Hand-over after Tuesday's visit to an integrator who builds small loading cells for lathes, presses and test benches. Operators work beside these cells without a fence. He needs a six-axis collaborative robot arm that bolts to a bench. With our other dealers I count on 1,000 a year, in the middle of the price range.

What he asks:

- Payload 5 kg, gripper included, its centre of mass about 50 mm beyond the tool flange.
- Reach 850 mm from the base axis to the tool flange. Every joint turns at 180°/s.
- The base and the tool can each turn at least 300° both ways.
- It comes back to a taught point within 0.05 mm.
- No more than 23 kg, so that fitters can lift it on to the bench.
- Two shifts a day, indoors and dry, with some metal dust.
- ISO 10218-1, with limited contact force. Nothing outside that can snag a sleeve. At a stop or a power cut it must hold its load.
- After a year in store without power it must still know its pose.
- A fitter must be able to change one faulty joint on site with hand tools.

What it must fit:

- His benches have four M8 threads on a 170 mm circle. The foot may be 210 mm across.
- His grippers fit ISO 9409-1-50-4-M6. They need 24 V at 1 A, a few signals and Ethernet at the tool end.
- Our control cabinet gives 48 V DC, up to 1 kW, and a separate 1 A stop line.

We have our own machining, painting and assembly. Suppliers cover casting and forging of all kinds, extrusion, sheet metal, plastics and rubber moulding, printing and electronics, and the catalogue houses cover gears, motors and bearings.

The designer's answer:

## What the full stretch asks

At 850 mm the payload alone loads the shoulder with 5 × 9.81 × 0.85 = 42 N·m, and the arm's own weight will add at least as much. Returning within 0.05 mm at that distance means 0.06 mrad at the shoulder. A planetary gear with one arcminute of play would give 0.25 mm, so I take strain wave reducers, which have practically none.

## Three axes that meet in the wrist

J2 crosses J1 at 364 mm above the bench. The upper arm is 399 long, the elbow steps sideways by 150, and the forearm runs 426 to the wrist centre. J4, J5 and J6 meet there, and the flange is 90 further on. The wrist centre reaches 399 + √(150² + 426²) = 851 mm, and so does the flange when the tool points down. An upper arm of 390 would leave it 8 short of the 850 asked.

A wrist of three barrels set side by side needs simpler links, but each barrel moves the load further off the axis before it. An elbow without a step would fold the forearm on to the upper arm. With 150 and the two parallel, the Ø84 wrist passes 150 − 60 − 42 = 48 mm from the upper arm's Ø120 lower end. The forearm holds the wrist from one side only; a fork would add a second leg and bearing.

## Torque, axis by axis

The arm's own weight is estimated to load J2 with 58 N·m and J3 with 22.

- **J1** carries no weight, only inertia. Allowing 13 kg·m² for arm, load and rotor, its 200 N·m peak reaches 180°/s in 13 × 3.14 / 200 = 0.20 s.
- **J2** holds 42 + 58 = 100 N·m with the tool pointing down. With the tool pointing out it holds 5 × 9.81 × 0.99 + 58 = 107. The size 25 reducer is rated 87, with a mean limit of 140.
- **J3** holds 5 × 9.81 × 0.59 + 22 = 51 N·m, against 52 rated for size 20.
- **J4** sees less than 10 N·m with the wrist bent square, against 30 for size 17.
- **J5** holds 5 × 9.81 × 0.14 plus 0.5 for the wrist's own weight, about 7.4 N·m. Its size 14 is rated 5.4, with a mean limit of 7.7.
- **J6** carries weight only if the load sits off its axis: 5.4 N·m allows 110 mm.

The next reducer above size 25 is about 140 across and won't fit a Ø120 barrel, so J2 runs over its rating at full stretch.

The circular spline drives the output, so the ratios are 121 at J1 and J2 and 101 elsewhere. J2's motor gives 1.5 N·m where 107 / 121 = 0.88 is needed before gear losses; J3's gives 0.7 for 0.5. At full speed J2's motor turns at 380 rad/s and generates 0.098 / 1.5 × 380 × √3 = 43 V, under the 48 V supply.

## One closed cartridge for each joint

Building gears and motors straight into the links would save some flanges, but a repair would then mean open grease and loose bearings on the customer's bench. So each joint is a cartridge, tested before it goes in.

A turned 6061 cup holds the bonded stator and one ball bearing; a front plate holds the other. The hollow shaft is 42CrMo4, hardened and ground where bearings and seals run. A crossed roller bearing carries the tilting moment. Behind the motor sit a spring-applied brake, a magnetic encoder ring and the drive board. J1 and J2 share one size and J5 and J6 another, so six joints need four cartridge sizes. Turning suits these round pieces at 1,000 to 2,000 a year.

On the boards of J1 and J2 a milled aluminium bridge leads the heat of the power switches to the motor housing.

## Links cast round a sand core

Reducers, output bearings, motors and brakes weigh 7.5 kg together, which leaves 15.5 for all the rest. Tubes with welded ends would be light, but the curved necks would need many joints. Pressure die casting can't draw a core from a bent hollow. I choose gravity die casting in A356 with sand cores, heat treated, generally with 4 mm walls. The open forearm blade grows to 7. Collars for the cartridges are cast in and then bored.

The worst local stress is estimated at 75 MPa at peak torque and 110 in a brake stop, against a yield of 185. This is still to be tested. The 75 MPa returns at every hard start, so the castings' fatigue life has to be worked out as well.

The forearm's inner side is open for laying cables and closed by a moulded PC-ABS cover. A bead of silicone is to fill the 0.6 mm gap round the cover; whoever opens it cuts the bead and draws a new one. The caps at hub and wrist are TPU and peel off by hand.

## Fixing the next link from outside

Axial screws would need either a flange that stands out from the barrel or access through a closed link. At J1 to J4 the next link slides over the output flange instead and takes six radial M5 screws. They sit in two opposite groups of three, so the neck can bend across its play and grip. At J1 and J2 the grip is estimated at 248 N·m against a 200 N·m peak. Two dowels set the angle. J2's brake can load that grip with 218 N·m, which leaves only 14% for scatter in friction. If it slips, one dowel may have to hold alone: at a radius of 42.5 mm it then carries 218 / 0.0425 = 5,130 N. A Ø4 dowel standing 4 mm into the link would press 321 MPa on a casting that yields at 185. At J1 and J2 the dowels are therefore Ø6 and bear on 5 mm, which gives 171 MPa. The shear in the dowel is 181, where soft steel parts at about 240. The casting is then only 8% under its yield, so the brake's highest torque has to be had from its maker; above 1.9 N·m the dowels must bear on more. A silicone band covers the screws.

## Cables through the middle

Slip rings would allow endless turning, but the brief needs only 300°. A harness and an Ethernet line run through every hollow shaft, inside a tube that turns with the output. Both are rated for 360° of twist a metre. J1, J4 and J6 have 1,000 mm of free cable for 360°, and J2 has 370 mm for 132°, which is 357° a metre. Loose coils behind the boards, and a loop in the shoulder at J2, give that length.

## Stopping and remembering

The stop line feeds all brakes and gate drivers, so cutting it closes the brakes without any program. J2's brake holds 1.8 × 121 = 218 N·m, J3's 0.9 × 101 = 91 and J5's 0.3 × 101 = 30, all above their loads.

One cell in the base feeds the turn counters with 0.2 mA. A 3 Ah cell lasts 15,000 hours, or 20 months. If a count is lost, a key in the notches of two neighbouring links finds zero again.

Contact force is judged from motor current. Torque sensors would be more exact, but they add length and cost at every joint.

## Assembly and repair

The wrist is built aside with J5 and J6. The forearm cover goes on while a straight driver reaches its screws, and then the wrist enters the hub. J1 goes into the base, and the arm grows outward link by link, with couplers mated outside each opening. Each band is rolled over its screws as its link goes on; tool head and wrist cap come last.

J1's board is reached from below, and those of J5 and J6 through the wrist cap. To change any of J1 to J4, the fitter rolls back the band, lifts off the next link and draws out the cartridge. He then threads the cables through the new one with bare contacts and clicks these back into their plugs.

## Check against the brief

- **Payload, 5 kg at 50 mm:** within the mean torque limits by calculation, but at J5 by only 0.3 N·m, on an estimated wrist weight and before the tool's hood. Both have to be weighed before I call this met. J2 and J5 exceed their rated torque. J3 keeps within its own by only 1 N·m, on an estimated weight that has to be checked. Held there all the time, gear life falls to (87/107)³ = 0.54 of rated at J2 and (5.4/7.4)³ = 0.39 at J5. Full speed, 3,630 rev/min into J2's gear where 2,000 is usual for the rating, shortens it further. Two-shift life has to be worked out from his cells' cycles, then tested.
- **Reach, 850 mm:** met, 941 with the tool pointing out and 851 with the tool pointing down.
- **180°/s:** the voltage suffices on paper; under load, to be tested.
- **Base and tool turn:** met, 360° each way. Software alone limits travel; there are no hard stops. Beside people, the limits must be safety-rated and cut the stop line; whether one encoder a joint is enough for that has to be worked out.
- **Return within 0.05 mm:** to be tested. The encoders sit on the motors and don't see the gears wind up.
- **Mass:** met, 20 kg against 23.
- **Metal dust:** to be tested. The seals keep grease in, and the arm has no ingress rating. Silicone is to close the gap round the forearm cover. The drive boards and the tool board are to be lacquered but for their sockets, as dust reaches the tool board through the open gap between wrist and tool head. That 0.5 mm gap needs a seal, to keep dust off the live sockets.
- **ISO 10218-1 and contact force:** to be tested, once the performance level of stop and force limit is worked out.
- **Nothing to snag:** met along the arm, but missed at both ends. The tool's two sockets stand 5.5 mm proud, and the gripper's leads plug in there. At the base the supply and data cables are outside. Smooth hoods must cover plugs and leads at both ends, and their shape and fixing have to be worked out; the tool's hood takes its weight from J5's 0.3 N·m. Whether it clears the forearm with J5 bent fully has to be checked.
- **Holding at a stop:** met by calculation, at J2 with 218 N·m against 107.
- **A year in store:** met by calculation, 20 months from a full cell, less its self-discharge.
- **Joint change on site:** possible with hand tools. Every joint but J6 needs the arm parted, and the cables must be threaded anew. The time is to be tested.
- **Bench:** met, Ø190 foot with four Ø9 holes on Ø170.
- **Tool flange:** the pattern is met. Its rim stands only 2 mm proud, so tools centre in the Ø31.5 recess. The buyer must still say whether any gripper needs the rim.
- **Tool supply and signals:** met, with 24 V at 1 A, pins for signals, and Ethernet.
- **48 V, 1 kW:** J2 and J3 at full load and speed give 158 × 3.14 = 496 W, about 710 W at 70% efficiency. Met for that case. J1's acceleration can add 200 × 3.14 = 628 W, so the controller must sum the power of all joints and stretch their ramps to stay under 1 kW.
- **Stop line, 1 A:** not shown. The brakes take 6 × 5 / 48 = 0.63 A; the gate drivers' share has to be worked out.
- **Middle price:** not costed; quotes for 1,000 a year are needed.

The radial grip is the first thing to test, because four joints depend on it.

The model below has neither the hoods nor the safety-rated travel limits yet, nor the silicone bead, the lacquer, the seal at the tool head and the power limit. I hold back its release for all of them.

design.py (build123d, millimetres) builds the pieces and their assembly, and ends with product, the parts list, where each made piece names the folder of its shop programs. Its other words: bodies: what moves as one, the first standing still; joins: how the copies of a body hold; joints: a tree, each at 0 in the pose drawn; couples: gears, screws, belts and cables; cables: drawn only; order: each copy with the way it comes from, and how far; show: about six seconds of the product at work; stands: false if it is held, hung or bolted down; mounted: what a wall, door or bench holds; yearly: how many are made in a year; spec: the ratings, loads, sizes and flows of such a product; drives: what moves each axis; tools: tool points with their payload; unit: two parts of one bought reducer or screw; tolerances: datums, sizes and fits that matter, by piece. Part 1 of 3:

FILE: design.py
"""Six-axis collaborative arm: 5 kg payload, reach, 48 V, six strain wave joint cartridges in five hollow links."""
import math
from collections import namedtuple
from functools import cache
from types import SimpleNamespace

from build123d import *


# ---------------------------------------------------------------- axes
SHOULDER_HEIGHT = 364
UPPER_ARM_LENGTH = 399
ELBOW_OFFSET = 150
FOREARM_LENGTH = 426
FLANGE_DISTANCE = 90
POSE = dict(J1=0, J2=-10, J3=-35, J4=180, J5=0, J6=0)
RANGE = dict(J1=(-360, 360), J2=(-132, 132), J3=(-242, 3.5), J4=(-360, 360), J5=(-124, 124), J6=(-360, 360))
SPEED = 180
PAYLOAD = 5  # its centre lies within 10 of the flange at J5's rated torque, and within 57 at the limit of its mean torque

# ---------------------------------------------------------------- links
WALL = 4
BLADE_WALL, BLADE_SECTIONS = 7, (12, 19)  # the forearm is open under its cover, and its wall grows between these sections
CHEEK_X, CHEEK_TOP, CHEEK_FILLET, CHEEK_FADE = 22, 85, 3, (33, 125)  # the blade's sides are thick from the hub to past the cover's lowest screws, and fade into its wall at this x and z
LARGE_R, ELBOW_R, FOREARM_R, HUB_R, WRIST_R = 60, 52, 46, 39, 42
BAND_WIDTH, BAND_WALL, BAND_GAP = 35, 2, 0.4
BAND_STRETCH, BAND_SUNK = 0.015, 0.4  # bands and wrist ring are drawn as moulded, under the size of their seats, and not stretched flush
BEAD_WIDTH, BEAD_DEPTH = 2.5, 0.8  # keeps a band in its seat
BAND_EDGE = BAND_WIDTH / 2
BASE_HEIGHT = 152.5
ELBOW_DROP = 117.5  # from the corner of the offset to the J4 band
ELBOW_SLANT = 25
SHOULDER_FOOT = BASE_HEIGHT + BAND_WIDTH
FOREARM_TOP = FOREARM_LENGTH - ELBOW_DROP - BAND_WIDTH
STUB_FACE, HUB_FACE = 54, 59  # the wrist ring lies between them
LEAD_IN, DISH = 0.5, 5
PLAY = 0.02  # a side, at a pilot, and half of it at a flange's rim: the least, as seats are bored H7 over and spigots turned under the size drawn
SOCKET_PLAY = 0.04  # a side, at a cartridge's pilot in its link
GEAR_PLAY = 0.005  # a side, at the pilots between rotor, reducer and output bearing
BOND = 0.02  # a pin's hole is so much wider where retaining compound holds it
DOWEL_SLIP = 0.03  # a link's dowel holes are reamed so much over: its seat centres it, and the dowels clock it; at J1 and J2 one alone holds the brake's torque if the grip slips
DOWEL_POSITION = 0.035  # the zone that holds the dowel holes and the flange's rim or seat at J1 to J4, so that all three go in at once
ZERO_WIDTH, ZERO_DEPTH = 2, 2.5  # at a joint's zero a key drops into a notch of each of its two links

# Guide sections of the links: y and z of the inner rail, y and z of the outer rail, half width, fullness (2 is an ellipse).
SHOULDER_ROWS = (
    (-LARGE_R, SHOULDER_FOOT, LARGE_R, SHOULDER_FOOT, LARGE_R, 2),
    (-60, 209, 60, 205, 60, 2),
    (-60, 245, 60, 231, 60, 2),
    (-28, 257, 60, 257, 55, 2.1),
    (10, 275, 82, 288, 51, 2.3),
    (23, 294, 114, 333, 55, 2.4),
    (28, 304, 123, 383, 59, 2.3),
    (25, 304, 86, 424, 60, 2.1),
    (22, 304, 45, 424, 60, 2),
    (BAND_EDGE, SHOULDER_HEIGHT - LARGE_R, BAND_EDGE, SHOULDER_HEIGHT + LARGE_R, LARGE_R, 2),
)
UPPER_ARM_ROWS = (
    (-BAND_EDGE, LARGE_R, -BAND_EDGE, -LARGE_R, LARGE_R, 2),
    (-22, 60, -47, -60, 60, 2),
    (-29, 60, -93, -60, 60, 2.2),
    (-37, 61, -121, -19, 60, 2.4),
    (-40, 76, -94, 43, 56, 2.4),
    (-25, 100, -63, 102, 52, 2.4),
    (35, 130, -55, 156, 50, 2.2),
    (41, 199, -56, 199, 48, 2.1),
    (41, 277, -55, 259, 47, 2.2),
    (-13, 308, -63, 295, 45, 2.4),
    (-30, 325, -101, 337, 48, 2.4),
    (-31, 347, -131, 389, 52, 2.3),
    (-26, 347, -101, 451, 52, 2.1),
    (-22, 347, -44, 451, 52, 2),
    (-BAND_EDGE, UPPER_ARM_LENGTH - ELBOW_R, -BAND_EDGE, UPPER_ARM_LENGTH + ELBOW_R, ELBOW_R, 2),
)
FOREARM_ROWS = (
    (-FOREARM_R, FOREARM_TOP, FOREARM_R, FOREARM_TOP, FOREARM_R, 2),
    (-46, 250, 46, 250, 46, 2),
    (-46, 195, 46, 207, 46, 2),
    (-46, 135, 46, 171, 43, 2),
    (-11, 123, 53, 151, 40, 2.2),
    (42, 112, 96, 128, 38, 2.4),
    (70, 82, 120, 82, 38, 2.5),
    (72, 45, 120, 23, 39, 2.4),
    (68, 39, 114, -37, 39, 2.2),
    (63, 39, 90, -39, 39, 2),
    (61, 39, 70, -39, 39, 2),
    (HUB_FACE, HUB_R, HUB_FACE, -HUB_R, HUB_R, 2),
)
# The elbow's, along its slanted arm: run and y of the outer rail, run and y of the inner rail, rise, the half depth as run and rise, fullness.
ELBOW_ROWS = (
    (-ELBOW_R, BAND_EDGE, ELBOW_R, BAND_EDGE, 0, 0, ELBOW_R, 2),
    (-52, 38, 52, 21, 0, 0, 52, 2),
    (-52, 88, 54, 22, 0, 0, 52, 2),
    (-7, 110, 56, 26, 0, 0, 51, 2.1),
    (50, 83, 75, 9, 5, 0, 50, 2.2),
    (95, 54, 101, -44, 7, 0, 49, 2.3),
    (138, 46, 140, -46, 11, 18, 52, 2.2),
    (167, 46, 167, -46, -4, 37, 38, 2.1),
)
ELBOW_SLEEVE = 15  # straight part above the J4 band

# base
FOOT_R, FOOT_HEIGHT, FOOT_FILLET, FOOT_CHAMFER = 95, 10, 5, 1
BOLT_CIRCLE_R, BOLT_HOLE = 85, 9  # four M8
BASE_BORE_R = 55
LID_R, LID_PLAY, LID_RECESS, LID_SHEET, LID_SCREW_R = 66, 0.3, 5, 3, 58.5  # the cover is as thick as its screws, so that they keep their preload
INLET_HEIGHT, INLET_FLAT, INLET_PAD, INLET_SEAT_D, INLET_HOLE, INLET_SCREW_R = 33, 56.5, 47, 38, 22, 15.5
DATA_ANGLE, DATA_SEAT_D = 250, 18  # its plug clears the key on the foot's bolts
HOLDER_X, HOLDER_SCREW_Y, HOLDER_FOOT, CELL_AXIS, CELL_R, CELL_BAY_R = 18, 41.5, 2, 11.5, 9.2, 9.5
INLET_PAD_HEIGHT, EARTH_X, EARTH_SEAT, LUG = 42, -50.5, (8.5, 0.8), 0.8  # the earth screw goes up into the pad behind the inlet

# forearm cover and hub
COVER_WALL, COVER_GAP, COVER_CORNER = 2.2, 0.6, 10
COVER_EDGE = ((-60, 154), (10, 141), (59, 112), (87, 64), (69, 45))  # a line, an arc and a line, in y and z
COVER_SLANT = 45  # its screws, and the way it comes off
COVER_SCREWS = ((0, -32, 134, 22, 0), (33, -4, 133, 17, -1), (31, 53, 107, 11, 0), (30, 77, 63, 14, 1))  # x, y, z, depth of the seat, the side on which it meets the cover's edge; mirrored in x
COVER_BOSS_D, COVER_WELL_D, COVER_FLOOR, COVER_SINK = 8, 5, 2.5, 8
COVER_THREAD, COVER_DRILL, COVER_TAP = 2.5, 8, 6.5
SHELF_WIDTH, SHELF_RUN, SHELF_INSET, SHELF_CORNER = 10, 8, 0.25, 1  # a seat that meets the edge is milled open toward it, with a round corner, so that no feather of metal and no sharp notch stays
HUB_WEB, HUB_CAP_R, HUB_CHANNEL_D, HUB_SLEEVE = 4, 27, 12, 16
SNAP_BEAD, SNAP_GROOVE, SNAP_WIDTH, SNAP_PLAY, SKIRT_WALL = 0.6, 0.75, 2, 0.1, 1.5  # both caps are pliable, and peel off by hand
PRY_WIDTH, PRY_DEPTH, PRY_LIP, PRY_NOTCH, PRY_FLOOR = 8, 2, 8, 12, 5  # a lip under the hub cap's rim, and a notch in the hub to reach it

# wrist
WRIST_BOTTOM, WRIST_TOP, STUB_FILLET = -56.5, 59, 6
J5_MOUNT, J6_MOUNT = 74, -45
CAP_HEIGHT, CAP_SHOULDER, CAP_CROWN_R, CAP_WALL = 11, 7.5, 35, 2
CAP_NECK_R, CAP_NECK, CAP_GROOVE, TOP_BORE_R, TOP_BORE_DEPTH = 38.5, 3, 1.8, 35.5, 4

# tool head, from its face: ISO 9409-1-50-4-M6
HEAD_HEIGHT, HEAD_CHAMFER = 33, 1
RIM_R, RIM_HEIGHT, RECESS_R, RECESS_DEPTH, TOOL_CIRCLE_R, TOOL_THREAD, TOOL_TAP, PIN_HOLE = 31.5, 2, 15.75, 6.2, 25, 6, 8, 6
HEAD_BORE_R, HEAD_FLOOR, HEAD_HUB_R, HEAD_WELL, HEAD_SCREW_SEAT = 37.5, 11, 26, 9, 8
NOTCH_WIDTH, NOTCH_FLOOR, NOTCH_ANGLES = 8, 13, (45, 90, 135, 225, 270, 315)
PORT_HEIGHT, PORT_FLAT, PORT_SEAT_D = 17.5, 41, 15
TOOL_PORT, DATA_PORT = 270, 315
BUTTON_PORT = 45
TOOL_BOARD_R, TOOL_BOARD_ARC, TOOL_BOARD_LIFT, TOOL_BOARD_SCREWS = (26.8, 37), (66, 252), 3, (112, 200)

# ---------------------------------------------------------------- joint cartridges
# z runs from the back of the flexspline toward the output.
BOARD = 1.6
SEAL_LIP, FLAT_PLAY = 0.15, 0.03
SHIM, END_PLAY, STOP_LEDGE = 0.3, 0.15, 1  # the wave generator's thrust, to 250 N, overcomes the wave spring: a shim, picked at assembly, then stops on a ledge
BRIM_PILOT, BRIM_PILOT_WALL, BRIM_PILOT_HEIGHT, SPLINE_RIM = 1.5, 1.1, 1.3, 1.5  # the output bearing's spigots on flexspline and circular spline
ENCODER_GAP, ENCODER_DISC, ENCODER_HUB, NONIUS_STEP, READER_WIDTH, READER_LENGTH = 0.45, 2, 1.5, 3.6, 8, 16
ENCODER_SHIM = 1  # picked from 0.2 to 1.8 in steps of 0.05, after gauging from the standoffs to the shaft's shoulder: it sets the gap to within 0.1
TAILS, SPIN_ROOM = 1.6, 1  # a socket's pins stand so far out under its board; they and all parts there keep this room from the encoder ring
SWITCH, FILLER = (6, 5, 1), 1  # a transistor of the large drive board, and the gap filler on it
BRIDGE_WIDTH, BRIDGE_REACH, BRIDGE_PLATE, BRIDGE_STEP, BRIDGE_SLOT = 20, 9, 1.8, 5.5, 6  # it leads their heat to the motor's housing
BRIDGE_R, BRIDGE_SCREW_R, BRIDGE_SCREW_ANGLES, BRIDGE_SCREW, BRIDGE_SCREW_SEAT = 44.5, 39.5, (187, 202), 20, 4.5
TUBE_SKIM, BUSH_LENGTH, BUSH_WALL, MOUTH_WALL = 0.15, 4, 1, 0.5
CLAMP_LENGTH, CLAMP_SQUEEZE, SLIT = 7, 0.2, 0.3
BEND = 3.15  # least radius of a cable's bend, in diameters
BRAKE_LEAD, DATA_LINE, LEAD_ROOM = 1.6, 3, 0.7
LEAD_SQUEEZE, TIE_WIDTH, TIE_STRAP = 0.1, 2.5, 0.7
POST_ANGLES, BRAKE_SCREW_ANGLES = (0, 120, 240), (60, 180, 300)
KEEPER_ANGLES, DIAGONALS = (0, 90, 180, 270), (45, 135, 225, 315)
PITCH = {2: 0.4, 2.5: 0.45, 3: 0.5, 4: 0.7, 5: 0.8, 6: 1, 12: 1}
CLEARANCE = {2: 2.4, 2.5: 2.9, 3: 3.4, 4: 4.5, 5: 5.5}
CAP_HEAD = {2: (3.8, 1.5), 2.5: (4.5, 2), 3: (5.5, 2.5), 4: (7, 3)}  # ISO 4762: head and key
COUNTERBORE = {2: 4.2, 2.5: 5, 3: 6, 4: 8}
SUNK_CONE, SUNK_HEAD, SUNK_RECESS, SUNK_RECESS_DEPTH = 10.4, 9.3, 4.5, 1.7  # ISO 14581 M5: its cone at the head's top, its rim, and its hexalobular recess of size 25
RADIAL_D, RADIAL_SCREW, RADIAL_SUNK = 5, 20, 0.4  # class 10.9, tightened to 8.5 N m with the link pushed home and its seat degreased
RADIAL_STEPS = (2, 3, 4)  # two opposite groups with no screw between them, so that the neck bends across its play and grips the flange

# A keyed side-entry board connector: pins is from its mouth to its rear row, grip how far its plug stands out, latch how far that stands over it.
Way = namedtuple("Way", "rows columns pitch depth height pins grip latch", defaults=(3, 0))
WAY_14, WAY_10, WAY_8, WAY_6 = (Way(2, columns, 2.5, 13.3, 6.5, 12.9, 8, 3) for columns in (7, 5, 4, 3))
SMALL_6, SMALL_3 = Way(2, 3, 2, 9.6, 5, 8.2, 2.5), Way(1, 3, 2, 7.7, 4.8, 6.3, 2.5)
FINE_10, FINE_4, FINE_2 = Way(2, 5, 1.25, 5, 4.2, 3.75), Way(1, 4, 1.25, 5, 4.2, 3.75), Way(1, 2, 1.25, 5.6, 3.4, 4.5, 2)
FINE_3 = FINE_4._replace(columns=3)  # the button's, so that the 48 V plug beside it can't enter its socket
PLUG_CHAMFER, LATCH_WIDTH, LATCH_REACH, TIE_ANGLE = 0.5, 3.5, 4, POST_ANGLES[0]
Berth = namedtuple("Berth", "way facing along across")  # of a socket on a drive board: where its mouth lies, along and across the way that it faces

# What the sizes of one family share: shaft, bearings, seals, brake, encoder and drive board.
LARGE = dict(
    family="L", journal_d=30, bearing_d=42, bearing_width=7, seal_d=37, seal_width=4, seat_d=28, flats=26, end_d=25, end_seal_d=32, shaft_bore=21,
    tube_d=20, tube_bore=18, plate=3, spigot=2, flange=4, floor=5, cup_chamfer=LEAD_IN, spring=1.5, stator_length=27,
    brake_r=36, brake_bore_r=22.5, brake_nm=1.8, coil=8.5, armature=2, disc=2, brake_plate=1.5, disc_r=28, post_r=31.5, post_screw=3, post=8, brake_screw=10,
    encoder_r=28, pole_pairs=64, pole=1.28, encoder_shim_d=35, reader=4.5, reader_angle=35, board_r=38, board_flat=0, lead_r=35, lead_d=5, lead_hole=7, switch_step=5.8, switch_pitch=6.2, tie_height=8.5,
    ports=dict(inlet=Berth(WAY_10, 0, 5, -21), outlet=Berth(WAY_10, -20, 10, 21), motor=Berth(WAY_14, 90, 2, 23), brake=Berth(FINE_2, -18, 27.5, 0), battery=Berth(SMALL_3, 106, 22, 0)),
)
MIDDLE = dict(
    family="M", journal_d=25, bearing_d=37, bearing_width=7, seal_d=32, seal_width=4, seat_d=23, flats=21, end_d=20, end_seal_d=26, shaft_bore=17,
    tube_d=16, tube_bore=14, plate=3, spigot=2, flange=4, floor=5, cup_chamfer=LEAD_IN, spring=1.5, stator_length=23,
    brake_r=29, brake_bore_r=18.5, brake_nm=0.9, coil=7.5, armature=1.8, disc=1.8, brake_plate=1.4, disc_r=22.5, post_r=25.5, post_screw=2.5, post=6, brake_screw=10,
    encoder_r=17.25, pole_pairs=32, pole=1.5, encoder_shim_d=28, reader=2.7, reader_angle=0, board_r=31, board_flat=0, lead_r=26.5, lead_d=3.5, lead_hole=4.8, switch_step=4.2, switch_pitch=4.5, tie_height=12,
    ports=dict(inlet=Berth(WAY_10, 30, 7, -18.5), outlet=Berth(WAY_8, -30, 7, 19.5), motor=Berth(WAY_8, 90, 0, 18), brake=Berth(FINE_2, 260, 19, 0)),
)
SMALL = dict(
    family="S", journal_d=17, bearing_d=26, bearing_width=5, seal_d=23, seal_width=3, seat_d=16, flats=14.6, end_d=14, end_seal_d=20, shaft_bore=12,
    tube_d=11, tube_bore=9, plate=2.5, spigot=1.5, flange=3.5, floor=4, cup_chamfer=4.5, spring=1, stator_length=16,  # J6's chamfer and its board's flat clear J5's sockets
    brake_r=23, brake_bore_r=14, brake_nm=0.3, coil=6.5, armature=1.2, disc=1.5, brake_plate=1.2, disc_r=17, post_r=20, post_screw=2, post=6, brake_screw=8,
    encoder_r=14.75, pole_pairs=32, pole=1.28, encoder_shim_d=20, reader=2.7, reader_angle=0, board_r=25, board_flat=3, lead_r=21.5, lead_d=2.5, lead_hole=4, switch_step=3.8, switch_pitch=4.3, tie_height=12,
    ports=dict(inlet=Berth(WAY_6, 30, 7, -16.5), outlet=Berth(WAY_8, -30, 5.5, 14.5), motor=Berth(SMALL_6, 90, 4.5, 15), brake=Berth(FINE_2, 180, 10, 12.5)),
)


def cartridge(family, **sizes):
    """The sizes of one joint, and the levels along its axis that follow from them."""
    s = SimpleNamespace(**family, **sizes)
    s.pitch = 360 / s.screws
    s.teeth = s.face - s.spline  # back of the circular spline
    s.shoulder = -s.plate - s.flange  # where the cartridge sits in its link
    s.front_bearing = -s.plate - s.spigot
    s.front_seal = s.front_bearing + s.bearing_width + 0.5
    s.nose = s.front_seal + s.seal_width + 1
    s.stator_front = s.front_bearing - 1
    s.stator_rear = s.stator_front - s.stator_length
    s.overhang = (s.stator_length - s.stack) / 2
    s.cup_floor = s.stator_rear - 2
    s.cup_back = s.cup_floor - s.floor
    s.rear_bearing = s.cup_floor - s.bearing_width
    s.shim_back = s.rear_bearing - SHIM
    s.boss_end = s.rear_bearing - s.spring - 1
    s.boss_r = s.bearing_d / 2 + 2.2
    s.disc_back = s.cup_back - s.coil - s.armature - s.disc
    s.brake_back = s.disc_back - s.brake_plate
    s.brake_lead = s.cup_back - s.coil + 2
    s.board_level = s.brake_back - s.post
    s.track = s.board_level + s.reader + ENCODER_GAP  # face of the encoder ring
    s.encoder_seat = s.disc_back - 0.5  # the shaft's shoulder for its shim
    s.shaft_back = s.track - LEAD_IN
    s.reader_r = s.pole_pairs * s.pole / math.pi - NONIUS_STEP / 2 + 1  # its chips lie 1 inside its middle, between the ring's two tracks
    s.tube_back = s.board_level - BOARD
    s.rotor_d = s.journal_d + 2.8
    s.magnet_back = s.stator_rear + s.overhang - 1
    s.output_front = s.face + s.output
    s.band_front = s.face + 11
    s.link_face = s.band_front - BAND_WIDTH
    s.skirt_end = s.ring_top + s.screw + 1
    s.radial_level = s.face + 4
    s.mouth = s.output_front + s.pilot
    s.tube_front = s.mouth - 1.2
    s.tube_seat_r = s.tube_d / 2 - TUBE_SKIM
    s.board_bore_r = s.tube_d / 2 + BUSH_WALL
    s.dowel_angles = (s.dowel_skew, 180)  # so the next link goes on one way only
    return s


# rated and mean are the reducer's rated torque and its limit of mean torque; the motors give more. At full reach and payload J2 holds 100, between the two.
# Each motor is wound so that 48 V leaves a tenth in hand at full speed: kt is its N m for each ampere of a phase's crest.
SIZE_25 = cartridge(
    LARGE, name="25", ratio=120, barrel_r=LARGE_R, ring_r=55, ring_screw_r=51, screw=4, screws=12, ring_screw=40, race_r=45, brim=3, ring_top=23,
    spline_r=42.5, spline=10, face=34, spline_screw_r=38.5, spline_screw=25, cam_r=30.7, o_rings=(90, 67), cord=1.5, pilot_r=46.5, collar=12,
    stator_r=42.5, stator_bore_r=26.5, stack=13, output_r=47, output=12, pilot=0, dowel=6, dowel_r=42.5, dowel_skew=4, radial_steps=RADIAL_STEPS,
    motor_nm=1.5, kt=0.098, rated=87, mean=140, peak=200, grams=dict(flexspline=150, spline=190, cam=230, outer=440, inner=420, stator=330, magnets=130, brake=270, disc=30),
)
SIZE_20 = cartridge(
    MIDDLE, name="20", ratio=100, barrel_r=ELBOW_R, ring_r=45, ring_screw_r=42, screw=3, screws=12, ring_screw=35, race_r=37, brim=3, ring_top=19.5,
    spline_r=35, spline=8.5, face=29, spline_screw_r=31, spline_screw=25, cam_r=24.5, o_rings=(74, 54), cord=1, pilot_r=38, collar=10,
    stator_r=34.5, stator_bore_r=21, stack=10, output_r=38.5, output=12, pilot=0, dowel=3, dowel_r=35, dowel_skew=4, radial_steps=RADIAL_STEPS,
    motor_nm=0.7, kt=0.118, rated=52, mean=64, peak=90, grams=dict(flexspline=95, spline=110, cam=125, outer=250, inner=250, stator=190, magnets=65, brake=150, disc=18),
)
SIZE_17 = cartridge(
    MIDDLE, name="17", ratio=100, barrel_r=FOREARM_R, ring_r=40, ring_screw_r=37, screw=3, screws=12, ring_screw=30, race_r=32.5, brim=2.5, ring_top=17,
    spline_r=30, spline=8, face=26.5, spline_screw_r=27, spline_screw=20, cam_r=20.9, o_rings=(65, 47), cord=1, pilot_r=33.5, collar=10,
    stator_r=30, stator_bore_r=19.5, stack=11, output_r=33.5, output=12, pilot=0, dowel=3, dowel_r=30, dowel_skew=4, radial_steps=RADIAL_STEPS,
    motor_nm=0.4, kt=0.118, rated=30, mean=51, peak=68, grams=dict(flexspline=70, spline=70, cam=75, outer=185, inner=185, stator=140, magnets=54, brake=150, disc=18),
)
SIZE_14 = cartridge(
    SMALL, name="14", ratio=100, barrel_r=HUB_R, ring_r=35, ring_screw_r=32, screw=3, screws=8, ring_screw=25, race_r=27.5, brim=2.5, ring_top=11.5,
    spline_r=25, spline=5, face=17.5, spline_screw_r=22, spline_screw=12, cam_r=17, o_rings=(55, 38), cord=0.8, pilot_r=28.5, collar=9,
    stator_r=25, stator_bore_r=15.5, stack=8, output_r=27.5, output=5.5, pilot=2, dowel=3, dowel_r=22, dowel_skew=10, radial_steps=(),
    motor_nm=0.2, kt=0.118, rated=5.4, mean=7.7, peak=19, grams=dict(flexspline=45, spline=33, cam=32, outer=105, inner=95, stator=65, magnets=28, brake=65, disc=8),
)
OUTPUT_PILOT_R = 18  # of size 14, in the forearm's hub and in the tool head
HUB_SCREW, HEAD_SCREW = 20, 30  # they pass through flange and circular spline into the bearing
KEEPER, KEEPER_LENGTH = 2, 12  # four screws hold a cartridge together on the bench
CLOCK_PIN, CLOCK_PIN_LENGTH = 3, 10
HUB_SEAT = J5_MOUNT + SIZE_14.output_front
HUB_BACK = HUB_SEAT + HUB_WEB
HEAD_HUB_TOP = FLANGE_DISTANCE + J6_MOUNT - SIZE_14.output_front

# ---------------------------------------------------------------- frames
BASE = Rot(0, 0, 180)
SHOULDER = BASE * Rot(0, 0, POSE["J1"])
UPPER_ARM = SHOULDER * Pos(0, 0, SHOULDER_HEIGHT) * Rot(0, -POSE["J2"], 0)
ELBOW = UPPER_ARM * Pos(0, 0, UPPER_ARM_LENGTH) * Rot(0, POSE["J3"], 0)
FOREARM = ELBOW * Pos(ELBOW_OFFSET, 0, -FOREARM_LENGTH) * Rot(0, 0, -POSE["J4"])
WRIST = FOREARM * Rot(0, POSE["J5"], 0)
HEAD = WRIST * Rot(0, 0, -POSE["J6"]) * Pos(0, 0, -FLANGE_DISTANCE)
LINKS = {"base": BASE, "shoulder": SHOULDER, "upper arm": UPPER_ARM, "elbow": ELBOW, "forearm": FOREARM, "wrist": WRIST, "head": HEAD}
X, Y, Z = Vector(1, 0, 0), Vector(0, 1, 0), Vector(0, 0, 1)
FLIP = Rot(180, 0, 0)


def frame(origin, z_dir, x_dir):
    return Plane(origin=origin, x_dir=x_dir, z_dir=z_dir).location


HARNESS = dict(J1=6, J2=5.5, J3=5, J4=3.5, J5=3.5, J6=2.5)  # across, where it passes each joint
LANES = dict(J1=350, J2=125, J3=165, J4=340, J5=125, J6=350)  # the side of each cable tube that the Ethernet line takes
COUPLER = {DATA_LINE: (12, 7, 20), HARNESS["J4"]: (13, 9, 25)}  # width, height and length when mated
CONTACTS, COIL_FLAT, COUPLER_WAY_R = 2, 1, 20
J5_CLOCK = 35  # turns its board's sockets clear of J6's board


def joint(name, size, link, seat, driven, hub, zero=-X):
    """A cartridge: seat is its place in the link that houses it, hub its place in the link on its output, zero the side of both that has their notches."""
    at = LINKS[link] * seat
    return SimpleNamespace(
        name=name, size=size, link=link, seat=seat, driven=driven, hub=hub, zero=zero, harness=HARNESS[name], lane=LANES[name],
        at=at, out=LINKS[driven] * hub, board=at * Pos(0, 0, size.board_level) * FLIP,
    )


J1_MOUNT = BASE_HEIGHT - SIZE_25.link_face
J2_MOUNT = BAND_EDGE + SIZE_25.link_face
J3_MOUNT = -BAND_EDGE - SIZE_20.link_face
J4_MOUNT = SIZE_17.link_face - ELBOW_DROP
J1 = joint("J1", SIZE_25, "base", frame((0, 0, J1_MOUNT), Z, -X), "shoulder", frame((0, 0, J1_MOUNT), Z, Y))  # its radial screws lie fore and aft, its dowels at the sides
J2 = joint("J2", SIZE_25, "shoulder", frame((0, J2_MOUNT, SHOULDER_HEIGHT), -Y, -Z), "upper arm", frame((0, J2_MOUNT, 0), -Y, Z))
J3 = joint("J3", SIZE_20, "upper arm", frame((0, J3_MOUNT, UPPER_ARM_LENGTH), Y, -Z), "elbow", frame((0, J3_MOUNT, 0), Y, X.rotate(Axis.Y, ELBOW_SLANT)))
J4 = joint("J4", SIZE_17, "elbow", frame((ELBOW_OFFSET, 0, J4_MOUNT), -Z, -X), "forearm", frame((0, 0, FOREARM_LENGTH + J4_MOUNT), -Z, X))
J5 = joint("J5", SIZE_14, "wrist", frame((0, J5_MOUNT, 0), Y, Z) * Rot(0, 0, J5_CLOCK), "forearm", frame((0, J5_MOUNT, 0), Y, X), zero=X)
J6 = joint("J6", SIZE_14, "wrist", frame((0, 0, J6_MOUNT), -Z, -Y), "head", frame((0, 0, FLANGE_DISTANCE + J6_MOUNT), -Z, X), zero=X)
JOINTS = (J1, J2, J3, J4, J5, J6)

# ---------------------------------------------------------------- features
UP = (Align.CENTER, Align.CENTER, Align.MIN)
POINT = math.tan(math.radians(20))  # a 140 degree drill's point, for each mm of radius
PROUD = 0.1  # a cutting body stands so far out of the face that it opens
Bores = namedtuple("Bores", "spots d depth tap seat sink ream through", defaults=(0, None, 0, False, False))


def cornered(points):
    """An outline of (r, z) points; a third number chamfers that corner."""
    out = []
    for before, here, after in zip([points[-1], *points], points, [*points[1:], points[0]]):
        if len(here) == 2:
            out.append(here)
            continue
        for other in (before, after):
            share = here[2] / math.dist(other[:2], here[:2])
            out.append((here[0] + (other[0] - here[0]) * share, here[1] + (other[1] - here[1]) * share))
    return out


def spun(points):
    """The solid of an outline turned about z."""
    with BuildPart() as solid:
        with BuildSketch(Plane.XZ):
            Polygon(*cornered(list(points)), align=None)
        revolve(axis=Axis.Z)
    return solid.part


def ring(inner, outer, low, high, chamfer=0):
    edge = (chamfer,) if chamfer else ()
    return spun([(inner, low, *edge * bool(inner)), (outer, low, *edge), (outer, high, *edge), (inner, high, *edge * bool(inner))])


def circle(r, z, angles, down=False):
    """Places on a circle, looking up or down the axis."""
    return [Rot(0, 0, angle) * Pos(r, 0, z) * (FLIP if down else Pos()) for angle in angles]


def radial(r, z, angles):
    """Places on a cylinder, looking outward."""
    return [Rot(0, 0, angle) * Pos(r, 0, z) * Rot(0, 90, 0) for angle in angles]


def moved(place, holes):
    return [h._replace(spots=[place * spot for spot in h.spots]) for h in holes]


def drill(holes):
    """Cuts each family of holes: counterbore or countersink, thread, and the drill's point if it is blind."""
    for h in holes:
        r = h.d / 2
        core = r - PITCH[h.d] / 2 if h.tap and not h.through else r
        mouth = [(h.seat[0] / 2, PROUD), (h.seat[0] / 2, -h.seat[1]), (r, -h.seat[1])] if h.seat else [(h.sink / 2 + PROUD, PROUD), (r, r - h.sink / 2)] if h.sink else [(r, PROUD)]
        thread = [(r, -h.tap), (core, -h.tap)] if core < r else []
        end = -h.depth - PROUD * h.through
        tool = spun([(0, PROUD), *mouth, *thread, (core, end), (0, end - core * POINT * (not h.through))])
        add([spot * tool for spot in h.spots], mode=Mode.SUBTRACT)


def threads(holes):
    """The tapped holes among them, as the product lists them."""
    return [{"male": False, "d": h.d, "pitch": PITCH[h.d], "from": point(spot, 0, 0, -h.seat[1] if h.seat else 0), "to": point(spot, 0, 0, -h.tap)} for h in holes if h.tap for spot in h.spots]


def point(place, *at):
    return [round(v, 4) for v in (place * Pos(*at)).position]


def way(place, *along):
    return [round(v, 6) for v in ((place * Pos(*along)).position - place.position).normalized()]


def screw_angles(s):
    return [s.pitch * (k + 0.5) for k in range(s.screws)]


def spline_screw_angles(s):
    """Size 14 has four of its own, between those that hold the forearm's hub or the tool head."""
    return DIAGONALS if s.pilot else screw_angles(s)


def spline_hole_angles(s):
    return sorted({*screw_angles(s), *spline_screw_angles(s)})


def radial_angles(s):
    return [side * step * s.pitch for side in (1, -1) for step in s.radial_steps]


# ---------------------------------------------------------------- lofted skins
def faired(rows, steps=4):
    """Sections at even steps along the cubic B-spline that the guide rows control; it starts and ends in the first and last row."""
    rows = [[2 * a - b for a, b in zip(rows[0], rows[1])], *rows, [2 * a - b for a, b in zip(rows[-1], rows[-2])]]
    out = []
    for k in range(len(rows) - 3):
        for t in (i / steps for i in range(steps + (k == len(rows) - 4))):
            weights = ((1 - t) ** 3, 3 * t**3 - 6 * t**2 + 4, -3 * t**3 + 3 * t**2 + 3 * t + 1, t**3)
            out.append([sum(w * v for w, v in zip(weights, column)) / 6 for column in zip(*rows[k : k + 4])])
    return out


def flat_link(rows):
    return tuple((0, ya, za, 0, yb, zb, half, 0, 0, full) for ya, za, yb, zb, half, full in rows)


def elbow_link():
    slanted = lambda *p: Vector(*p).rotate(Axis.Y, ELBOW_SLANT)
    arm = [(*slanted(sa, ya, rise), *slanted(sb, yb, rise), *slanted(run, 0, up), full) for sa, ya, sb, yb, rise, run, up, full in ELBOW_ROWS]
    sleeve = [(ELBOW_OFFSET, FOREARM_R, z, ELBOW_OFFSET, -FOREARM_R, z, FOREARM_R, 0, 0, 2) for z in (ELBOW_SLEEVE - ELBOW_DROP, -ELBOW_DROP)]
    return (*arm, *sleeve)


GUIDES = {"shoulder": flat_link(SHOULDER_ROWS), "upper arm": flat_link(UPPER_ARM_ROWS), "elbow": elbow_link(), "forearm": flat_link(FOREARM_ROWS)}
AROUND = 24


def section(row):
    a, b, side, full = Vector(*row[0:3]), Vector(*row[3:6]), Vector(*row[6:9]), row[9]
    turns = [(math.sin(2 * math.pi * k / AROUND), math.cos(2 * math.pi * k / AROUND)) for k in range(AROUND)]
    return [(a + b) / 2 + ((b - a) * (u / 2) + side * v) * (abs(u) ** full + abs(v) ** full) ** (-1 / full) for u, v in turns]


def tangent(points, k):
    return (points[(k + 1) % AROUND] - points[k - 1]) * (2 / 3) - (points[(k + 2) % AROUND] - points[k - 2]) / 12


def hoop(points):
    """A smooth closed section in two halves. Their unequal parameters keep the loft from turning it over."""
    half, out, back = AROUND // 2, tangent(points, 0), tangent(points, AROUND // 2)
    first = Edge.make_spline(points[: half + 1], [out, back], parameters=list(range(half + 1)), scale=False)
    second = Edge.make_spline([*points[half:], points[0]], [back / 2, out / 2], parameters=list(range(0, AROUND + 1, 2)), scale=False)
    return Wire([first, second])


@cache
def skin(link, wall=0, grows=0):
    """A link's outer body, or with a wall the room inside it."""
    sections = [section(row) for row in faired(GUIDES[link])]
    inner, (first, last) = [], BLADE_SECTIONS
    for i, points in enumerate(sections):
        middle, inset = sum(points, Vector()) / AROUND, []
        thick = wall + grows * min(max((i - first) / (last - first), 0), 1)
        for k, p in enumerate(points):
            normal = (tangent(points, k).cross(sections[i + 1][k] - sections[i - 1][k]) if 0 < i < len(sections) - 1 else middle - p).normalized()
            inset.append(p + normal * math.copysign(thick, normal.dot(middle - p)))
        inner.append(inset)
    return Solid.make_loft([hoop(points) for points in inner])


# ---------------------------------------------------------------- the two ends of a link
def socket_outline(s, mouth):
    """The bores that take a cartridge, from the link's face at mouth."""
    step = [(s.ring_r + 0.25 + LEAD_IN, mouth), (s.ring_r + 0.25, mouth - LEAD_IN), (s.ring_r + 0.25, s.shoulder)] if mouth > s.shoulder else []
    return [*step, (s.pilot_r + LEAD_IN, s.shoulder), (s.pilot_r, s.shoulder - LEAD_IN), (s.pilot_r, s.shoulder - s.collar)]


def hub_outline(s):
    """The bores of a link's neck, which go over reducer and output flange."""
    skirt_r, mouth = s.ring_r + 0.75, s.link_face + LEAD_IN
    return [
        (skirt_r + LEAD_IN, mouth), (skirt_r, mouth + LEAD_IN), (skirt_r, s.skirt_end), (s.output_r + LEAD_IN, s.skirt_end), (s.output_r, s.skirt_end + LEAD_IN),
        (s.output_r, s.output_front), (s.dowel_r - 4.5, s.output_front), (s.dowel_r - 4.5, s.output_front + 5),
    ]


def bored(outline):
    return spun([(0, outline[0][1]), *outline, (0, outline[-1][1])])


def collar(s, face, back):
    """Its back is dished, so that it runs into the link's wall."""
    r = s.barrel_r - 1
    return spun([(0, face), (r, face), (r, back + math.copysign(DISH, back - face)), (r - DISH, back), (0, back)])


def socket_collar(s):
    return collar(s, s.link_face + 1, s.shoulder - s.collar)


def hub_collar(s):
    return collar(s, s.band_front - 1, s.output_front + 5)


def neck(s):
    """The seat of a band, with the groove for its bead."""
    r, mouth, groove = s.barrel_r - BAND_WALL, s.link_face + LEAD_IN, s.skirt_end + 1
    return spun([(0, mouth), (r, mouth), (r, groove), (r - BEAD_DEPTH, groove), (r - BEAD_DEPTH, groove + BEAD_WIDTH), (r, groove + BEAD_WIDTH), (r, s.band_front), (0, s.band_front)])


def socket_holes(s, blind=False):
    tapped = Bores(circle(s.ring_screw_r, s.shoulder, screw_angles(s)), s.screw, *((s.collar + 2.5, s.collar) if blind else (s.collar, s.collar)), through=not blind)
    return [tapped, Bores(circle(s.ring_screw_r, s.shoulder, [s.pitch]), CLOCK_PIN, 5, ream=True)]


def hub_holes(s):
    r = s.barrel_r - BAND_WALL
    return [
        Bores(circle(s.dowel_r, s.output_front, s.dowel_angles, down=True), s.dowel + DOWEL_SLIP, 5, ream=True, through=True),
        Bores(radial(r, s.radial_level, radial_angles(s)), CLEARANCE[RADIAL_D], r - s.output_r + 0.5, sink=SUNK_CONE + 2 * RADIAL_SUNK, through=True),
    ]


def zero_spots(j):
    """The inner end of the notch in the link that houses a joint, and of that in the link on its output. Each looks out of its link's face, with x outward."""
    s = j.size
    housed_r, housed_face, driven_r, driven_face = {
        "J5": (HUB_R, STUB_FACE - J5_MOUNT, HUB_R, HUB_FACE - J5_MOUNT),
        "J6": (WRIST_R, J6_MOUNT - WRIST_BOTTOM, WRIST_R, FLANGE_DISTANCE + J6_MOUNT - HEAD_HEIGHT),
    }.get(j.name, (s.barrel_r, s.link_face, s.barrel_r - BAND_WALL, s.link_face + LEAD_IN))
    ends = ((j.seat, housed_r, housed_face, 1), (j.hub, driven_r, driven_face, -1))
    return [frame(point(place, 0, 0, face), way(place, 0, 0, out), j.zero) * Pos(r - ZERO_DEPTH + ZERO_WIDTH / 2, 0, 0) for place, r, face, out in ends]


def notch_zeros(link):
    """Cuts a link's notches, one for each of its joints."""
    for spot in (spot for j in JOINTS for name, spot in zip((j.link, j.driven), zero_spots(j)) if name == link):
        with BuildPart(mode=Mode.PRIVATE) as notch:
            with BuildSketch(Plane.XY.offset(PROUD)):
                with Locations((ZERO_DEPTH / 2, 0)):
                    SlotCenterToCenter(ZERO_DEPTH, ZERO_WIDTH)
            extrude(amount=-ZERO_DEPTH - PROUD)
        add(spot * notch.part, mode=Mode.SUBTRACT)


def link_room(link, before, after, far_wall=WALL):
    """The hollow of a link between its two collars."""
    with BuildPart() as room:
        add(skin(link, WALL, far_wall - WALL))
        add(before.hub * hub_collar(before.size), mode=Mode.SUBTRACT)
        if after:
            add(after.seat * socket_collar(after.size), mode=Mode.SUBTRACT)
    return room.part


def plain_link(link, before, after):
    with BuildPart() as part:
        add(skin(link))
        add(before.hub * neck(before.size))
        add(link_room(link, before, after), mode=Mode.SUBTRACT)
        add(before.hub * bored(hub_outline(before.size)), mode=Mode.SUBTRACT)
        add(after.seat * bored(socket_outline(after.size, after.size.link_face)), mode=Mode.SUBTRACT)
        drill(moved(before.hub, hub_holes(before.size)) + moved(after.seat, socket_holes(after.size)))
        notch_zeros(link)
    return part.part


def make_shoulder():
    return plain_link("shoulder", J1, J2)


def make_upper_arm():
    return plain_link("upper arm", J2, J3)


def make_elbow():
    return plain_link("elbow", J3, J4)


def make_band(s):
    """A silicone sleeve over the radial screws."""
    r, groove = (s.barrel_r - BAND_WALL) * (1 - BAND_STRETCH), s.skirt_end + 1.1
    with BuildPart() as band:
        add(ring(r, s.barrel_r - BAND_SUNK, s.link_face + BAND_GAP, s.band_front))
        add(spun([(r, groove), (r - BEAD_DEPTH + 0.1, groove, 0.3), (r - BEAD_DEPTH + 0.1, groove + BEAD_WIDTH - 0.2, 0.3), (r, groove + BEAD_WIDTH - 0.2)]))
    return band.part


# ---------------------------------------------------------------- forearm
COVER_AXIS = Y.rotate(Axis.X, COVER_SLANT)
COVER_SPOTS = [(frame((side * x, y, z), -COVER_AXIS, X) * Pos(0, 0, -depth), side, run) for x, y, z, depth, run in COVER_SCREWS for side in ((1, -1) if x else (1,))]
COVER_SEATS = [seat for seat, _, _ in COVER_SPOTS]
COVER_SHELVES = [seat * Pos(-side * SHELF_INSET, run * SHELF_RUN / 2, 0) for seat, side, run in COVER_SPOTS if run]
ALONG_Y = frame((0, 0, 0), Y, X)
HUB_CHANNEL = Pos(0, HUB_BACK + HUB_CHANNEL_D / 2 + 0.3, 0)


def cover_outline(gap=0):
    """All that lies in front of the cover's edge, seen along x."""
    start, arc_start, arc_middle, arc_end, end = COVER_EDGE
    with BuildSketch(Plane.YZ) as front:
        with BuildLine():
            ThreePointArc(arc_start, arc_middle, arc_end)
            Polyline(arc_end, end, (start[0], end[1]), start, arc_start)
        make_face()
        fillet(front.vertices().sort_by_distance((*arc_end, 0))[0], COVER_CORNER)
        if gap:
            offset(amount=-gap, kind=Kind.INTERSECTION)
    return front.sketch


def cover_zone(gap=0):
    with BuildPart() as zone:
        extrude(cover_outline(gap), amount=FOREARM_R + 10, both=True)
    return zone.part


def forearm_room():
    """The hollow of tube and blade, less the hub, the cheeks and the bosses of the cover's screws."""
    with BuildPart() as room:
        add(link_room("forearm", J4, None, BLADE_WALL))
        with BuildSketch(Plane.XZ) as fork:
            Polygon((CHEEK_X, 0), (FOREARM_R, 0), (FOREARM_R, CHEEK_FADE[1]), CHEEK_FADE, (CHEEK_X, CHEEK_TOP), align=None)
            mirror(about=Plane.YZ)
            Circle(HUB_R + 2)
            fillet([v for v in fork.vertices() if math.isclose(abs(v.X), CHEEK_X)], CHEEK_FILLET)
        extrude(amount=2 * HUB_FACE + 10, dir=Y, mode=Mode.SUBTRACT)
        r = COVER_BOSS_D / 2
        plain, coned = ring(0, r + 2.5, -10, 2), spun([(0, -10), (r + 2.5, -10), (r + 2.5, -2.5), (r - 2, 2), (0, 2)])  # a shelf takes all of a cone's tip
        add([seat * (coned if run else plain) for seat, _, run in COVER_SPOTS], mode=Mode.SUBTRACT)
        with Locations(Pos(COVER_SEATS[0].position) * Pos(0, -15, 5)):  # a rib ties the top boss to the wall
            Box(5, 36, 12, mode=Mode.SUBTRACT)
        with Locations(HUB_CHANNEL):  # the cables' way from the blade to the back of the hub
            Cylinder(HUB_CHANNEL_D / 2, HUB_R + 8, align=UP)
    return room.part


def forearm_hub_outline():
    """Round the J5 axis: over the wrist's nose, over the output flange, its pilot, and the seat of the hub cap."""
    s = SIZE_14
    r, step, groove = s.ring_r + 0.5, J5_MOUNT + s.skirt_end, HUB_BACK + 1
    return [
        (r + LEAD_IN, HUB_FACE), (r, HUB_FACE + LEAD_IN), (r, step), (s.output_r + 0.5, step), (s.output_r + 0.5, HUB_SEAT),
        (OUTPUT_PILOT_R + LEAD_IN, HUB_SEAT), (OUTPUT_PILOT_R, HUB_SEAT + LEAD_IN), (OUTPUT_PILOT_R, HUB_BACK), (HUB_CAP_R, HUB_BACK),
        (HUB_CAP_R, groove), (HUB_CAP_R + SNAP_GROOVE, groove), (HUB_CAP_R + SNAP_GROOVE, groove + SNAP_WIDTH), (HUB_CAP_R, groove + SNAP_WIDTH), (HUB_CAP_R, HUB_BACK + 25),
    ]


def forearm_hub_holes():
    s = SIZE_14
    return moved(J5.hub, [
        Bores(circle(s.spline_screw_r, s.output_front, screw_angles(s), down=True), CLEARANCE[s.screw], HUB_WEB, through=True),
        Bores(circle(s.dowel_r, s.output_front, s.dowel_angles, down=True), s.dowel + DOWEL_SLIP, HUB_WEB, ream=True, through=True),
    ])


def cover_holes():
    """A seat is counterbored, unless it lies on a shelf."""
    sunk = [seat * Pos(0, 0, COVER_SINK) for seat, _, run in COVER_SPOTS if not run]
    return [
        Bores(sunk, COVER_THREAD, COVER_SINK + COVER_DRILL, COVER_SINK + COVER_TAP, seat=(COVER_BOSS_D + 0.5, COVER_SINK)),
        Bores([seat for seat, _, run in COVER_SPOTS if run], COVER_THREAD, COVER_DRILL, COVER_TAP),
    ]


def cover_shelf():
    with BuildPart() as shelf:
        with BuildSketch():
            SlotCenterToCenter(SHELF_RUN, SHELF_WIDTH, rotation=90)
        extrude(amount=2 * COVER_SINK)
        fillet(shelf.edges().group_by(Axis.Z)[0], SHELF_CORNER)
    return shelf.part


def under_hub(width, inner, low, high):
    """A block below the J5 axis, from the radius inner outward; its heights count from the seat of the hub's screws."""
    with BuildPart() as block:
        with Locations((0, HUB_BACK + low, -inner)):
            Box(width, high - low, HUB_R - inner, align=(Align.CENTER, Align.MIN, Align.MAX))
    return block.part


def make_forearm():
    with BuildPart() as part:
        add(skin("forearm"))
        add(J4.hub * neck(SIZE_17))
        add(forearm_room(), mode=Mode.SUBTRACT)
        add(cover_zone(), mode=Mode.SUBTRACT)
        add(J4.hub * bored(hub_outline(SIZE_17)), mode=Mode.SUBTRACT)
        add(ALONG_Y * bored(forearm_hub_outline()), mode=Mode.SUBTRACT)
        add(under_hub(PRY_NOTCH, HUB_CAP_R - PRY_DEPTH, PRY_FLOOR, 25), mode=Mode.SUBTRACT)
        add([place * cover_shelf() for place in COVER_SHELVES], mode=Mode.SUBTRACT)
        drill(moved(J4.hub, hub_holes(SIZE_17)) + forearm_hub_holes() + cover_holes())
        notch_zeros("forearm")
    return part.part


def cover_bosses():
    return [seat * spun([(0, 0), (COVER_BOSS_D / 2 - 0.3, 0), (COVER_BOSS_D / 2 + 0.2, 30), (0, 30)]) for seat in COVER_SEATS]


def cover_wells():
    r, hole = COVER_WELL_D / 2, CLEARANCE[2.5] / 2
    return [seat * spun([(0, 0), (hole, 0), (hole, COVER_FLOOR), (r, COVER_FLOOR), (r + 0.3, 35), (0, 35)]) for seat in COVER_SEATS]


def make_forearm_cover():
    with BuildPart() as hollow:
        add(skin("forearm", COVER_WALL))
        add(cover_bosses(), mode=Mode.SUBTRACT)
    with BuildPart() as kept:
        add(cover_zone(COVER_GAP))
        add(cover_bosses())
    with BuildPart() as cover:
        add(skin("forearm"))
        add(kept.part, mode=Mode.INTERSECT)
        add(hollow.part, mode=Mode.SUBTRACT)
        add(cover_wells(), mode=Mode.SUBTRACT)
    return cover.part


def hub_cap_outline():
    r, ledge = HUB_CAP_R - SNAP_PLAY, HUB_BACK + 1 + SNAP_WIDTH - SNAP_PLAY
    return [(r - 0.2, HUB_BACK), (r, ledge - 1.7), (r + SNAP_BEAD, ledge - 0.6), (r + SNAP_BEAD, ledge), (r, ledge), (r - 0.45, HUB_BACK + 25)]


def pry_recess(wall=0, top=PRY_LIP):
    """The room for a nail or blade under the cap's lip, or with a wall the skirt round it."""
    inner, slope = HUB_CAP_R - SNAP_PLAY - PRY_DEPTH - wall, 1 if wall else -1
    with BuildPart() as recess:
        with BuildSketch(Plane.XZ.offset(1 - HUB_BACK)):
            with Locations((0, -inner)):
                Rectangle(PRY_WIDTH + 2 * wall, 4 * PRY_DEPTH, align=(Align.CENTER, Align.MAX))
        extrude(amount=-top - 1, taper=-slope)
    return recess.part

def hub_cap_hollow():
    with BuildPart() as hollow:
        add(skin("forearm", COVER_WALL))
        add(ALONG_Y * bored([(HUB_CAP_R - SKIRT_WALL, HUB_BACK - 1), (HUB_CAP_R - SKIRT_WALL - 0.6, HUB_BACK + 25)]), mode=Mode.INTERSECT)
        add(pry_recess(SKIRT_WALL, 25), mode=Mode.SUBTRACT)
    return hollow.part


def hub_cap_notch():
    with BuildPart() as notch:
        with BuildSketch(Plane.XY.offset(HUB_CAP_R - 5)):
            with Locations((0, HUB_BACK - 1)):
                Trapezoid(HUB_CHANNEL_D + 1.5, HUB_CHANNEL_D + 1.5, 87, align=(Align.CENTER, Align.MIN))
        extrude(amount=8)
    return notch.part


def make_hub_cap():
    with BuildPart() as cap:
        add(skin("forearm"))
        add(ALONG_Y * bored(hub_cap_outline()), mode=Mode.INTERSECT)
        add(hub_cap_hollow(), mode=Mode.SUBTRACT)
        add([hub_cap_notch(), pry_recess()], mode=Mode.SUBTRACT)
    return cap.part


def make_hub_grommet():
    with BuildPart() as sleeve:
        add(ring(HUB_CHANNEL_D / 2 - 1, HUB_CHANNEL_D / 2 + 0.3, 0, HUB_SLEEVE))
    return sleeve.part


# ---------------------------------------------------------------- wrist
NOSE_END = J5_MOUNT + SIZE_14.shoulder
WRIST_COLLAR_TOP = J6_MOUNT - SIZE_14.shoulder + SIZE_14.collar


def wrist_body():
    with BuildPart() as body:
        add(ring(0, WRIST_R, WRIST_BOTTOM, WRIST_TOP))
        add(ALONG_Y * ring(0, HUB_R, 0, STUB_FACE))
        fillet(body.edges().filter_by(GeomType.BSPLINE), STUB_FILLET)
        add(ALONG_Y * spun([(0, STUB_FACE), (SIZE_14.ring_r, STUB_FACE), (SIZE_14.ring_r, NOSE_END, LEAD_IN), (0, NOSE_END)]))
    return body.part


def wrist_room():
    return spun([(0, WRIST_COLLAR_TOP), (WRIST_R - WALL, WRIST_COLLAR_TOP, 2), (WRIST_R - WALL, WRIST_TOP - TOP_BORE_DEPTH - 4), (TOP_BORE_R, WRIST_TOP - TOP_BORE_DEPTH), (TOP_BORE_R, WRIST_TOP + CAP_NECK), (0, WRIST_TOP + CAP_NECK)])


def stub_outline():
    r = SIZE_14.pilot_r
    return [(r + LEAD_IN, NOSE_END), (r, NOSE_END - LEAD_IN), (r, WRIST_R / 2)]


def cap_neck():
    """The lip that the cap snaps over."""
    root, lip, top = CAP_NECK_R - SNAP_GROOVE, WRIST_TOP + CAP_GROOVE, WRIST_TOP + CAP_NECK
    return spun([(0, WRIST_TOP), (root, WRIST_TOP), (root, lip), (CAP_NECK_R, lip), (CAP_NECK_R, top, LEAD_IN), (0, top)])


def make_wrist_housing():
    with BuildPart() as part:
        add(wrist_body())
        add(cap_neck())
        add(wrist_room(), mode=Mode.SUBTRACT)
        add(J6.seat * bored(socket_outline(SIZE_14, J6_MOUNT - WRIST_BOTTOM)), mode=Mode.SUBTRACT)
        add(ALONG_Y * bored(stub_outline()), mode=Mode.SUBTRACT)
        drill(moved(J5.seat, socket_holes(SIZE_14, blind=True)) + moved(J6.seat, socket_holes(SIZE_14)))
        notch_zeros("wrist")
    return part.part


def cap_dome(wall=0):
    with BuildPart() as dome:
        with BuildSketch(Plane.XZ):
            with BuildLine():
                top, knee = (0, CAP_HEIGHT - wall), (CAP_CROWN_R - wall / 4, CAP_SHOULDER - wall)
                crown = TangentArc(top, knee, tangent=(1, 0))
                TangentArc(knee, (WRIST_R - wall, 0), tangent=crown % 1)
                Polyline((WRIST_R - wall, 0), (0, 0), top)
            make_face()
        revolve(axis=Axis.Z)
    return dome.part


def make_wrist_cap():
    r, ledge = CAP_NECK_R + SNAP_PLAY, CAP_GROOVE - SNAP_PLAY
    with BuildPart() as hollow:
        add(cap_dome(CAP_WALL))
        add(bored([(r, 0), (r - SNAP_BEAD, ledge - 0.6), (r - SNAP_BEAD, ledge), (r, ledge), (r, CAP_HEIGHT)]), mode=Mode.INTERSECT)
    with BuildPart() as cap:
        add(cap_dome())
        add(hollow.part, mode=Mode.SUBTRACT)
    return cap.part


def make_wrist_ring():
    with BuildPart() as part:
        add(ring(SIZE_14.ring_r * (1 - BAND_STRETCH), HUB_R - BAND_SUNK, STUB_FACE, HUB_FACE - BAND_GAP))
    return part.part


# ---------------------------------------------------------------- tool head
PORT_SPOTS = radial(PORT_FLAT, PORT_HEIGHT, (TOOL_PORT, DATA_PORT, BUTTON_PORT))
TOOL_BOARD_LEVEL = HEAD_FLOOR + TOOL_BOARD_LIFT
TOOL_BOARD_SCREW_R = HEAD_BORE_R - 6.1  # the chucks of drill and tap pass the skirt


def head_outline():
    return [
        (0, RECESS_DEPTH), (RECESS_R, RECESS_DEPTH), (RECESS_R, 0, LEAD_IN), (RIM_R - PLAY / 2, 0, LEAD_IN), (RIM_R - PLAY / 2, RIM_HEIGHT), (WRIST_R, RIM_HEIGHT, HEAD_CHAMFER),
        (WRIST_R, HEAD_HEIGHT, LEAD_IN), (HEAD_BORE_R, HEAD_HEIGHT, LEAD_IN), (HEAD_BORE_R, HEAD_HUB_TOP), (OUTPUT_PILOT_R, HEAD_HUB_TOP, LEAD_IN), (OUTPUT_PILOT_R, HEAD_WELL), (0, HEAD_WELL),
    ]


def head_face_holes():
    s = SIZE_14
    return [
        Bores(circle(TOOL_CIRCLE_R, 0, DIAGONALS, down=True), TOOL_THREAD, TOOL_TAP + 1.5, TOOL_TAP),
        Bores(circle(TOOL_CIRCLE_R, 0, [90], down=True), PIN_HOLE, 7, ream=True),
        Bores(circle(s.spline_screw_r, 0, screw_angles(s), down=True), CLEARANCE[s.screw], HEAD_HUB_TOP, seat=(COUNTERBORE[s.screw], HEAD_SCREW_SEAT), through=True),
    ]


def head_inner_holes():
    return [Bores(circle(SIZE_14.dowel_r, HEAD_HUB_TOP, [-angle for angle in SIZE_14.dowel_angles]), SIZE_14.dowel + DOWEL_SLIP, 5, ream=True), Bores(circle(TOOL_BOARD_SCREW_R, HEAD_FLOOR, TOOL_BOARD_SCREWS), 2, 6.5, 5)]


def head_port_holes():
    depth = WRIST_R - HEAD_BORE_R + 1
    return [Bores(radial(WRIST_R, PORT_HEIGHT, (TOOL_PORT, DATA_PORT, BUTTON_PORT)), 12, depth, depth, seat=(PORT_SEAT_D, WRIST_R - PORT_FLAT), through=True)]


def make_tool_head():
    with BuildPart() as head:
        add(spun(head_outline()))
        add(ring(HEAD_HUB_R, HEAD_BORE_R, HEAD_FLOOR, HEAD_HUB_TOP), mode=Mode.SUBTRACT)
        with Locations(*circle((OUTPUT_PILOT_R + HEAD_HUB_R) / 2, NOTCH_FLOOR, NOTCH_ANGLES)):
            Box(12, NOTCH_WIDTH, HEAD_HUB_TOP - NOTCH_FLOOR, align=UP, mode=Mode.SUBTRACT)
        drill(head_face_holes() + head_inner_holes() + head_port_holes())
        notch_zeros("head")
    return head.part


def tool_board_outline():
    with BuildSketch() as outline:
        Circle(TOOL_BOARD_R[1])
        Circle(TOOL_BOARD_R[0], mode=Mode.SUBTRACT)
        first, last = TOOL_BOARD_ARC
        Polygon((0, 0), *[polar(3 * WRIST_R, last + (first + 360 - last) * k / 3) for k in range(4)], align=None, mode=Mode.SUBTRACT)
        with Locations(*[polar(TOOL_BOARD_SCREW_R, angle) for angle in TOOL_BOARD_SCREWS]):
            Circle(1.1, mode=Mode.SUBTRACT)
    return outline.sketch


def polar(r, angle):
    return r * math.cos(math.radians(angle)), r * math.sin(math.radians(angle))


def make_tool_board():
    with BuildPart() as board:
        extrude(tool_board_outline(), amount=BOARD)
    return board.part


# ---------------------------------------------------------------- base
INLET = radial(INLET_FLAT, INLET_HEIGHT, [180])[0]
DATA_INLET = radial(LARGE_R - 1, INLET_HEIGHT, [DATA_ANGLE])[0]
BASE_COLLAR = J1_MOUNT + SIZE_25.shoulder - SIZE_25.collar
EARTH_LEDGE = INLET_HEIGHT - INLET_PAD_HEIGHT / 2
EARTH = Pos(EARTH_X, 0, EARTH_LEDGE + EARTH_SEAT[1]) * Rot(0, 180, 0)
HOLDER = Pos(HOLDER_X, 0, LID_RECESS)
HOLDER_SPOTS = [Pos(0, y, 0) for y in (-HOLDER_SCREW_Y, HOLDER_SCREW_Y)]


def base_room():
    with BuildPart() as room:
        add(spun([(0, LID_RECESS), (BASE_BORE_R, LID_RECESS), (BASE_BORE_R, BASE_COLLAR, 3), (0, BASE_COLLAR)]))
        with Locations((-INLET_PAD, 0, INLET_HEIGHT)):  # the pad behind the inlet
            Box(20, INLET_SEAT_D + 30, INLET_PAD_HEIGHT, align=(Align.MAX, Align.CENTER, Align.CENTER), mode=Mode.SUBTRACT)
    return room.part
